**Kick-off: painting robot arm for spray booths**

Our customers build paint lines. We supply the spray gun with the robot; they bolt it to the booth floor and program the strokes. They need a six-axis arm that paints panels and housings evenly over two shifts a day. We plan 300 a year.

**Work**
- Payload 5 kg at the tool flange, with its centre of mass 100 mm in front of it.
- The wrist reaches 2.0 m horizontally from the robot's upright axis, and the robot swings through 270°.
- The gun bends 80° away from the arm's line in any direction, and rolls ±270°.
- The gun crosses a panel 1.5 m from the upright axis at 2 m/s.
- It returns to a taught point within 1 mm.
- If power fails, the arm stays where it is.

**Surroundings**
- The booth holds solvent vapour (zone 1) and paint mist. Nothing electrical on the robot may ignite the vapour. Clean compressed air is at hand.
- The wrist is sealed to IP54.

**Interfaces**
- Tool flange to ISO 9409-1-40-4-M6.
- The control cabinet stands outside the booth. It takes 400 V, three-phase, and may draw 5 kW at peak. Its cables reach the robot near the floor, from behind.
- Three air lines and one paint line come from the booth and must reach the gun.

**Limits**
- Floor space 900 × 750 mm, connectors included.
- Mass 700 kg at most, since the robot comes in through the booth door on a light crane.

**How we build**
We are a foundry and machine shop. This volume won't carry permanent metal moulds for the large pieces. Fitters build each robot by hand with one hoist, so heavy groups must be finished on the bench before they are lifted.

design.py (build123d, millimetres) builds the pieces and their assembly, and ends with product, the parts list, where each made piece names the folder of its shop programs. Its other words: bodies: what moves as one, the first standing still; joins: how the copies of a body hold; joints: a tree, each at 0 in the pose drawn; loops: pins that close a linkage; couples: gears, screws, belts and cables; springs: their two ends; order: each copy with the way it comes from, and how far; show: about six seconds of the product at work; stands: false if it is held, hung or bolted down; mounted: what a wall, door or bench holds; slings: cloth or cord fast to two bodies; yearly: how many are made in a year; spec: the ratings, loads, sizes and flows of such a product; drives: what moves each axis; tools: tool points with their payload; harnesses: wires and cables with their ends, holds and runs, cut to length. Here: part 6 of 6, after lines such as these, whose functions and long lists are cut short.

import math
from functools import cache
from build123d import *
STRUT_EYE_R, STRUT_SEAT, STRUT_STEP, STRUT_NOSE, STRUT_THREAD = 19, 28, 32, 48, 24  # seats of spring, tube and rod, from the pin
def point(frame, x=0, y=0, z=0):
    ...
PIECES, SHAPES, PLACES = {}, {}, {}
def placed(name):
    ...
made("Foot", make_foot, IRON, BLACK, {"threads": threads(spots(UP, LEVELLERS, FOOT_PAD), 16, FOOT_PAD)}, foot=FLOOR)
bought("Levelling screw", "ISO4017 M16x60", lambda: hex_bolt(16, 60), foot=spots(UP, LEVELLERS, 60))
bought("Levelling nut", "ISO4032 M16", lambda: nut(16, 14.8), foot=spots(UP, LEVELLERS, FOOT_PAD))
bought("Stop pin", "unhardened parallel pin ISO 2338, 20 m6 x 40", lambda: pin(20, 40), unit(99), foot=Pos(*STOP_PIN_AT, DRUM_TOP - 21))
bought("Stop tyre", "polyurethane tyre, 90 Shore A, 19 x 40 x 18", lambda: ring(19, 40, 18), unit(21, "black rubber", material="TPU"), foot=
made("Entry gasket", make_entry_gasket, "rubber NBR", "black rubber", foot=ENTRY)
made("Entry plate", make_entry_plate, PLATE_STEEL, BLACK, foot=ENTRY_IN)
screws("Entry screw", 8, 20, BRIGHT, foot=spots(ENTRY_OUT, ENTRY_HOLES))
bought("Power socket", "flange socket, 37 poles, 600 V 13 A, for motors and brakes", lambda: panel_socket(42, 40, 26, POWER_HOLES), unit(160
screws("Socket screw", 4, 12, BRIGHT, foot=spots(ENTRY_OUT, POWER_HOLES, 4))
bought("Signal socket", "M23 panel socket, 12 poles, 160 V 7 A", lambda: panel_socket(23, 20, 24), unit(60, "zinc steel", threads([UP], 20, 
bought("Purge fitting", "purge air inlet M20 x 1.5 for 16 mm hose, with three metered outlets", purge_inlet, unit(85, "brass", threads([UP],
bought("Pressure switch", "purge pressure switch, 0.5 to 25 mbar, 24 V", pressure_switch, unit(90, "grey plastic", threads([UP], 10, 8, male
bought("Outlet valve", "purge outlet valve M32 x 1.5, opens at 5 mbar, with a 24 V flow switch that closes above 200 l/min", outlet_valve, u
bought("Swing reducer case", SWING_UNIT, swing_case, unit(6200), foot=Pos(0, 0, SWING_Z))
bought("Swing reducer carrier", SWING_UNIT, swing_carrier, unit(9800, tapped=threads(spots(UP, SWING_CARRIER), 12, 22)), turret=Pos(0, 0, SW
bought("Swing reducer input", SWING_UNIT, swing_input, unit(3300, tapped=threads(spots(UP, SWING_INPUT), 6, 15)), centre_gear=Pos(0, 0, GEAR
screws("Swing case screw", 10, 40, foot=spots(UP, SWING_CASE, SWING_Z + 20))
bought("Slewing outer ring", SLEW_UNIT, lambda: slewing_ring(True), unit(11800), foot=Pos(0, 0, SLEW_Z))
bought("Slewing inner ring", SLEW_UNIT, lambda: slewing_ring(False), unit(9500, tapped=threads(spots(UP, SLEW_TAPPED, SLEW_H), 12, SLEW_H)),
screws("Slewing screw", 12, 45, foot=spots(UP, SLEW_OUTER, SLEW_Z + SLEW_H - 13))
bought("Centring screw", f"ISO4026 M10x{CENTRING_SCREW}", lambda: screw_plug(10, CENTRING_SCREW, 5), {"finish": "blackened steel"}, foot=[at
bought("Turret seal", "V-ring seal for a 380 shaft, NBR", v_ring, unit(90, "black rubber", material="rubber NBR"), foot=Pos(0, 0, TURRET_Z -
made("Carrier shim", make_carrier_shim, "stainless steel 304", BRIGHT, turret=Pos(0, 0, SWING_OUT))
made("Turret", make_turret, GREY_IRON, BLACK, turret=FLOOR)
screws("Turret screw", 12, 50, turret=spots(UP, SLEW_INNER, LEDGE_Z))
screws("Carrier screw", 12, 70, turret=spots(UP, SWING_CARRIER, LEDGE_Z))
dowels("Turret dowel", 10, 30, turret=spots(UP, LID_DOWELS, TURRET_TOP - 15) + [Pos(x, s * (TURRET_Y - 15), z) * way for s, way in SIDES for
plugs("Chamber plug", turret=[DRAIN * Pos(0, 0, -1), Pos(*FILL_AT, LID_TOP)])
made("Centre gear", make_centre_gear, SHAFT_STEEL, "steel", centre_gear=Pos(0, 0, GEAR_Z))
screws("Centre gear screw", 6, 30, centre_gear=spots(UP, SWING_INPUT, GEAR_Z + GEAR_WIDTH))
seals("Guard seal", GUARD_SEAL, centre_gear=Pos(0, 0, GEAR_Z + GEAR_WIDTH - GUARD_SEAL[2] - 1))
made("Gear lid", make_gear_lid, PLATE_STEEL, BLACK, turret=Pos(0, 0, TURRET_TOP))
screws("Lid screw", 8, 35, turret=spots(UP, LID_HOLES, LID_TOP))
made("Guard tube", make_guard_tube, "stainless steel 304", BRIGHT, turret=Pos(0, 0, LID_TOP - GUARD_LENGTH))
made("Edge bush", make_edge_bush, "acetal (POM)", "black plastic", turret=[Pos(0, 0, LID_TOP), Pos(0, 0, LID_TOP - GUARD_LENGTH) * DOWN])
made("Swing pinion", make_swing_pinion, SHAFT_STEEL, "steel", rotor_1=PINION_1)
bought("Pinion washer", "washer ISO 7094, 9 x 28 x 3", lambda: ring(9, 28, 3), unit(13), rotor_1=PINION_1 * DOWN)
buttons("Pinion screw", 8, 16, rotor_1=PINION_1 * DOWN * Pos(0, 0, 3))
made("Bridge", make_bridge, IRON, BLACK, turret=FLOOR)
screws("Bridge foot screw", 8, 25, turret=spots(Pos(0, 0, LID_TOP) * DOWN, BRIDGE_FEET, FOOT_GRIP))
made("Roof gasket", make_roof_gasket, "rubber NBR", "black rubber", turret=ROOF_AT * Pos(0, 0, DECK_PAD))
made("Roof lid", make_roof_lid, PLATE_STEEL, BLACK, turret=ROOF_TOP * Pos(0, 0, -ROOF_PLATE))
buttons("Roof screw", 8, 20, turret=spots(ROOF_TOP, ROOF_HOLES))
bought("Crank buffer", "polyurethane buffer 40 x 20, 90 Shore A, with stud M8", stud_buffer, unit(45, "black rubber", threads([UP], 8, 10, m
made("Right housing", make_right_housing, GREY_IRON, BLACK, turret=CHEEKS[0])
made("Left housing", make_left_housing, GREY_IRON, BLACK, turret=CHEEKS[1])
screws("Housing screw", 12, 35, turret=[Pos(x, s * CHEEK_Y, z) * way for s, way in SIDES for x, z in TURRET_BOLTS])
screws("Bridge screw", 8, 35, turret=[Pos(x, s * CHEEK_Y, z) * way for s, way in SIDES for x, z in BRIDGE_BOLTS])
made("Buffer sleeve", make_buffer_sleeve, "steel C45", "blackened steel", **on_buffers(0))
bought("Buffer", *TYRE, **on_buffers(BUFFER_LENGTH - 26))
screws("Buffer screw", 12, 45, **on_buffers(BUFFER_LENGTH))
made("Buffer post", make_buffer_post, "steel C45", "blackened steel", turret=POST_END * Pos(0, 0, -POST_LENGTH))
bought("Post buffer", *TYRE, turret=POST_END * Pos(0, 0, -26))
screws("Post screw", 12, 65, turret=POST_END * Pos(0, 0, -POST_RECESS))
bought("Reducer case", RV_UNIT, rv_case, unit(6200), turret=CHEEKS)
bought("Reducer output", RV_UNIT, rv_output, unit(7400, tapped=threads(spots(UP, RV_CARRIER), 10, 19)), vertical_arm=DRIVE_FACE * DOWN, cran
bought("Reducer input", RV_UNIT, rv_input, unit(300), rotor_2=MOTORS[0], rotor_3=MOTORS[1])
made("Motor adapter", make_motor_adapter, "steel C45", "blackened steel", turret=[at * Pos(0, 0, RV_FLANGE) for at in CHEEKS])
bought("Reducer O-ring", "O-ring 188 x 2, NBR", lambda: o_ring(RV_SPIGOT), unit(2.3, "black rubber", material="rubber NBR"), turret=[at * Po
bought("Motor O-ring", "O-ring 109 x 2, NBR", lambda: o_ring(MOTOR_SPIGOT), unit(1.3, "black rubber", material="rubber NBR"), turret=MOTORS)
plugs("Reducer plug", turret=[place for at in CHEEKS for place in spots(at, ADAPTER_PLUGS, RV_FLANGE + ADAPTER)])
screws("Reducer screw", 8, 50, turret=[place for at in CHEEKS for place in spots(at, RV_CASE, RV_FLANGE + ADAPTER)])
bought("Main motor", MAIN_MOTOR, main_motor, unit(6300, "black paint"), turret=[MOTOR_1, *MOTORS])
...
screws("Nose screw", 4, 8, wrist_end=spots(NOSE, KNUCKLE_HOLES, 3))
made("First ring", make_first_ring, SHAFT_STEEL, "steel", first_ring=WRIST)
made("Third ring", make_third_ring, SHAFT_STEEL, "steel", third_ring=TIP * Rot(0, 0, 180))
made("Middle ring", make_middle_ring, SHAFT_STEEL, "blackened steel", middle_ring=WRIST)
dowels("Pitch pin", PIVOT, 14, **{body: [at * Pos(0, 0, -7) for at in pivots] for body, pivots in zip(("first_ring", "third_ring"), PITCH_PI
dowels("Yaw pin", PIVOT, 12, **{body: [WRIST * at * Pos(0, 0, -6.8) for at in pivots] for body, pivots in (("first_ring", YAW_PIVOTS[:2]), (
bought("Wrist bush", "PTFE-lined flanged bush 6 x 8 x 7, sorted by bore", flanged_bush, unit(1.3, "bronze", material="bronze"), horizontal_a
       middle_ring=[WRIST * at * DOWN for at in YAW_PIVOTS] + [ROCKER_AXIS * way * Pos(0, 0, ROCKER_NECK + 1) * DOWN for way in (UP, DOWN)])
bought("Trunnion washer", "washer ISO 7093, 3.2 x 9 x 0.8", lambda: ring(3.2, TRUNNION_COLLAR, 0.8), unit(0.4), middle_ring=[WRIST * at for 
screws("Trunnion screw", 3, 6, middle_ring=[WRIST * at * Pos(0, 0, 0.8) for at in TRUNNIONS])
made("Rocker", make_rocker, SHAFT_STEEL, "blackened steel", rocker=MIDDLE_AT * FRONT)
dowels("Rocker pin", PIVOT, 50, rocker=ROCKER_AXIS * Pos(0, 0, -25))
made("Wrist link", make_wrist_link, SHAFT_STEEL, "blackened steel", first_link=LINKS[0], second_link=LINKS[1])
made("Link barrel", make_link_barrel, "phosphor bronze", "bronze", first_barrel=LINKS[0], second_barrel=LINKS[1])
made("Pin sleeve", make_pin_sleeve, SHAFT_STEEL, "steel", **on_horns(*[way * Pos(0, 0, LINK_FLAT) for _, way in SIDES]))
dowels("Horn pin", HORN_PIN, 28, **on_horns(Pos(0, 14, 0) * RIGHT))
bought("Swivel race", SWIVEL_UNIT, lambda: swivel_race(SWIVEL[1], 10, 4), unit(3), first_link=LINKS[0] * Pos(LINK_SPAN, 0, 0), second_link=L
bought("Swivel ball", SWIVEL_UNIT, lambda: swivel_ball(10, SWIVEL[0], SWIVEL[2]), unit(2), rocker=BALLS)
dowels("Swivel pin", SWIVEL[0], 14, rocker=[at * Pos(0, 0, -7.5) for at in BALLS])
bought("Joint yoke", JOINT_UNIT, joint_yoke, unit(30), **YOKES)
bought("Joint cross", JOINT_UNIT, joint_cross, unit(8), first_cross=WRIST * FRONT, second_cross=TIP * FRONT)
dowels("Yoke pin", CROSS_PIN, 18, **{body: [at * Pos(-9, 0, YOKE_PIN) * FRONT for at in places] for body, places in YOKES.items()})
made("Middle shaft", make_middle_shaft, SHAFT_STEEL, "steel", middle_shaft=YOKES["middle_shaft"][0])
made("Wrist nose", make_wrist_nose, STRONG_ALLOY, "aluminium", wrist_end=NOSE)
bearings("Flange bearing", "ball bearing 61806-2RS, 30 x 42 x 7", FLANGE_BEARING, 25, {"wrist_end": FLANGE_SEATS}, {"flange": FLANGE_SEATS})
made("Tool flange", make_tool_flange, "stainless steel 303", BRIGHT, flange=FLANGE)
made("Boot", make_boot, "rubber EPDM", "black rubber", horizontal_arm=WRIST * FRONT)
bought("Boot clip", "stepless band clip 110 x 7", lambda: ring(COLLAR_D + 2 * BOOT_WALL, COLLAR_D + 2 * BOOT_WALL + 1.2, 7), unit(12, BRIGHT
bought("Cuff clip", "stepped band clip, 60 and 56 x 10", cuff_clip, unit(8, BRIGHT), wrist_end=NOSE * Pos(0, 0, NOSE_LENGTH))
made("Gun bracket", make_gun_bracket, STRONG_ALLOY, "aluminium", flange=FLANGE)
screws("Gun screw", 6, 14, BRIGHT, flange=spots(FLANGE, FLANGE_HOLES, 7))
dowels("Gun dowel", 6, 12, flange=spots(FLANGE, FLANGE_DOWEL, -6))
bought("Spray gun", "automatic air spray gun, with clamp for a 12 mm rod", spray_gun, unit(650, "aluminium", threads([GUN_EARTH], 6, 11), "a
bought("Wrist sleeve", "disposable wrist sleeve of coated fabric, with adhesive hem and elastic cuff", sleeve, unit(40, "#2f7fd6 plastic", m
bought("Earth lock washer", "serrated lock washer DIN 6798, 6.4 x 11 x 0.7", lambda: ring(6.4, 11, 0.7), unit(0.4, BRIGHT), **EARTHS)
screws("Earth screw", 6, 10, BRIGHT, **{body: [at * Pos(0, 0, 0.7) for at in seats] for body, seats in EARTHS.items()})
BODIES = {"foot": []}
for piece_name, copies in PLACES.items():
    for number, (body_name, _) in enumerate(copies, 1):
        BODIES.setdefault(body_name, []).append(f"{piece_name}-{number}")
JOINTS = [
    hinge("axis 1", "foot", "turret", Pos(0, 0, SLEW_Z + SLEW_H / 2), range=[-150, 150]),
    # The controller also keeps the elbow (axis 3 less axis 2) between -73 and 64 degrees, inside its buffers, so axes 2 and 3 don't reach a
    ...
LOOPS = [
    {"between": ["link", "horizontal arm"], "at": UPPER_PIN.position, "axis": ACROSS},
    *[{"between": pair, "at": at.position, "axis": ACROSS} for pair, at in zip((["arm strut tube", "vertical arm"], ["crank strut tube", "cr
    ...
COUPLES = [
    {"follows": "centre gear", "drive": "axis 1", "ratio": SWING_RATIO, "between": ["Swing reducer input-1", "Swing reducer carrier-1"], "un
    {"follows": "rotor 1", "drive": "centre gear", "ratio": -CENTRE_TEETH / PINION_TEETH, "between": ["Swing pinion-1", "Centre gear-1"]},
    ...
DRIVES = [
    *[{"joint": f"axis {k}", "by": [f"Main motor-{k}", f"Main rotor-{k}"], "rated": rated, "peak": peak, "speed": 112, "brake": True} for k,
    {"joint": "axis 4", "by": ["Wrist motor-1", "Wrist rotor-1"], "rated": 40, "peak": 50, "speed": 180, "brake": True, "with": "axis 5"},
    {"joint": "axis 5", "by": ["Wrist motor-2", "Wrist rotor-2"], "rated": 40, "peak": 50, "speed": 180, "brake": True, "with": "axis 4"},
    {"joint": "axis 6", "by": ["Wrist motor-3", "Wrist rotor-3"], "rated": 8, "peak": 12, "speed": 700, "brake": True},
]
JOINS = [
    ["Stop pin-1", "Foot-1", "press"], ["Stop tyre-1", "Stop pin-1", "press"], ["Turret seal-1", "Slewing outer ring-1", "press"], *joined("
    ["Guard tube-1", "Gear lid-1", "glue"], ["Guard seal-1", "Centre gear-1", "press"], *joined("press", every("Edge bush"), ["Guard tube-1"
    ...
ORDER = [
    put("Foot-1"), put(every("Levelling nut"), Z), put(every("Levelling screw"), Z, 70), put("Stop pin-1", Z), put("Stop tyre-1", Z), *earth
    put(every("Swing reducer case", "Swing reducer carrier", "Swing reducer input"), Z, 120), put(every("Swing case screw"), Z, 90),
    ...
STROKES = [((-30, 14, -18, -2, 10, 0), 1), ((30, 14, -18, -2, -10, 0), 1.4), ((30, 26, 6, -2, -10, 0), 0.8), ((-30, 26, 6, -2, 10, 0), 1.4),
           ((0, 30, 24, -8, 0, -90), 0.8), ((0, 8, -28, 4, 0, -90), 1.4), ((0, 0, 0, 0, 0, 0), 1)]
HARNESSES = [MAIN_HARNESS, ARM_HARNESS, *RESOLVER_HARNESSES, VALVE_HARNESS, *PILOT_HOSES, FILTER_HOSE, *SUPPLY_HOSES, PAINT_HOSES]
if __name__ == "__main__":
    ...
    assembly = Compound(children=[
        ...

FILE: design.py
        *placed("Thrust bearing outer ring"),  # Thrust bearing outer ring
        *placed("Thrust bearing inner ring"),  # Thrust bearing inner ring
        *placed("Ball nut"),  # Ball nut
        *placed("Right carriage"),  # Right carriage
        *placed("Left carriage"),  # Left carriage
        *placed("Nut screw"),  # Nut screw
        *placed("Pinch screw"),  # Pinch screw
        *placed("Guide bush"),  # Guide bush
        *placed("Quill"),  # Quill
        *placed("Quill bush"),  # Quill bush
        *placed("Gearbox"),  # Gearbox
        *placed("Gearbox shaft"),  # Gearbox shaft
        *placed("Gearbox input"),  # Gearbox input
        *placed("Gearbox screw"),  # Gearbox screw
        *placed("Turn pinion"),  # Turn pinion
        *placed("Turn pinion washer"),  # Turn pinion washer
        *placed("Turn pinion screw"),  # Turn pinion screw
        *placed("Turn wheel"),  # Turn wheel
        *placed("Wheel bearing outer ring"),  # Wheel bearing outer ring
        *placed("Wheel bearing inner ring"),  # Wheel bearing inner ring
        *placed("Wheel washer"),  # Wheel washer
        *placed("Wheel screw"),  # Wheel screw
        *placed("Jaw hub"),  # Jaw hub
        *placed("Jaw spider"),  # Jaw spider
        *placed("Hub pin"),  # Hub pin
        *placed("Shaft stub"),  # Shaft stub
        *placed("Turn tube"),  # Turn tube
        *placed("Spindle"),  # Spindle
        *placed("Purge pipe"),  # Purge pipe
        *placed("Pipe union"),  # Pipe union
        *placed("Push rod"),  # Push rod
        *placed("Rod clevis"),  # Rod clevis
        *placed("Rod stud"),  # Rod stud
        *placed("Rod nut"),  # Rod nut
        *placed("Rod end"),  # Rod end
        *placed("Rod end ball"),  # Rod end ball
        *placed("Rod barrel"),  # Rod barrel
        *placed("Wrist base"),  # Wrist base
        *placed("Base screw"),  # Base screw
        *placed("Spindle bearing outer ring"),  # Spindle bearing outer ring
        *placed("Spindle bearing inner ring"),  # Spindle bearing inner ring
        *placed("Knuckle"),  # Knuckle
        *placed("Knuckle screw"),  # Knuckle screw
        *placed("Nose screw"),  # Nose screw
        *placed("First ring"),  # First ring
        *placed("Third ring"),  # Third ring
        *placed("Middle ring"),  # Middle ring
        *placed("Pitch pin"),  # Pitch pin
        *placed("Yaw pin"),  # Yaw pin
        *placed("Wrist bush"),  # Wrist bush
        *placed("Trunnion washer"),  # Trunnion washer
        *placed("Trunnion screw"),  # Trunnion screw
        *placed("Rocker"),  # Rocker
        *placed("Rocker pin"),  # Rocker pin
        *placed("Wrist link"),  # Wrist link
        *placed("Link barrel"),  # Link barrel
        *placed("Pin sleeve"),  # Pin sleeve
        *placed("Horn pin"),  # Horn pin
        *placed("Swivel race"),  # Swivel race
        *placed("Swivel ball"),  # Swivel ball
        *placed("Swivel pin"),  # Swivel pin
        *placed("Joint yoke"),  # Joint yoke
        *placed("Joint cross"),  # Joint cross
        *placed("Yoke pin"),  # Yoke pin
        *placed("Middle shaft"),  # Middle shaft
        *placed("Wrist nose"),  # Wrist nose
        *placed("Flange bearing outer ring"),  # Flange bearing outer ring
        *placed("Flange bearing inner ring"),  # Flange bearing inner ring
        *placed("Tool flange"),  # Tool flange
        *placed("Boot"),  # Boot
        *placed("Boot clip"),  # Boot clip
        *placed("Cuff clip"),  # Cuff clip
        *placed("Gun bracket"),  # Gun bracket
        *placed("Gun screw"),  # Gun screw
        *placed("Gun dowel"),  # Gun dowel
        *placed("Spray gun"),  # Spray gun
        *placed("Wrist sleeve"),  # Wrist sleeve
        *placed("Earth lock washer"),  # Earth lock washer
        *placed("Earth screw"),  # Earth screw
    ])

product = {
    "name": "Six-axis spray painting robot",
    "yearly": 300,
    "pieces": PIECES,
    "bodies": BODIES,
    "joins": JOINS,
    "joints": JOINTS,
    "loops": LOOPS,
    "couples": COUPLES,
    "drives": DRIVES,
    "springs": [{"copy": f"{name.title()} spring-1", "from": [f"{name} strut rod", point(foot, z=STRUT_SEAT)], "to": [f"{name} strut tube", point(head, z=STRUT_SEAT)]}
                for name, foot, head in zip(("arm", "crank"), STRUTS, STRUT_HEADS)],
    "slings": [["Boot-1", "horizontal arm", "wrist end"], ["Wrist sleeve-1", "horizontal arm", "flange"]],  # the boot is rubber: it stretches, and stops nothing
    "tools": [{"on": "Tool flange-1", "at": FLANGE.position, "payload_kg": 5}],
    "harnesses": HARNESSES,
    "order": ORDER,
    "show": [{"move": {f"axis {k}": angle for k, angle in enumerate(angles, 1)}, "seconds": seconds} for angles, seconds in STROKES],
    "stands": False,
    "mounted": ["Foot-1"],  # on four floor anchors, in a booth whose doors stop it
    "spec": {"grams": 607000, "volts": 400, "watts": 5000, "ip": 54, "mates": [["Tool flange-1", "PCD 40"]]},  # the watts are the cabinet's, and IP54 is the wrist's
}
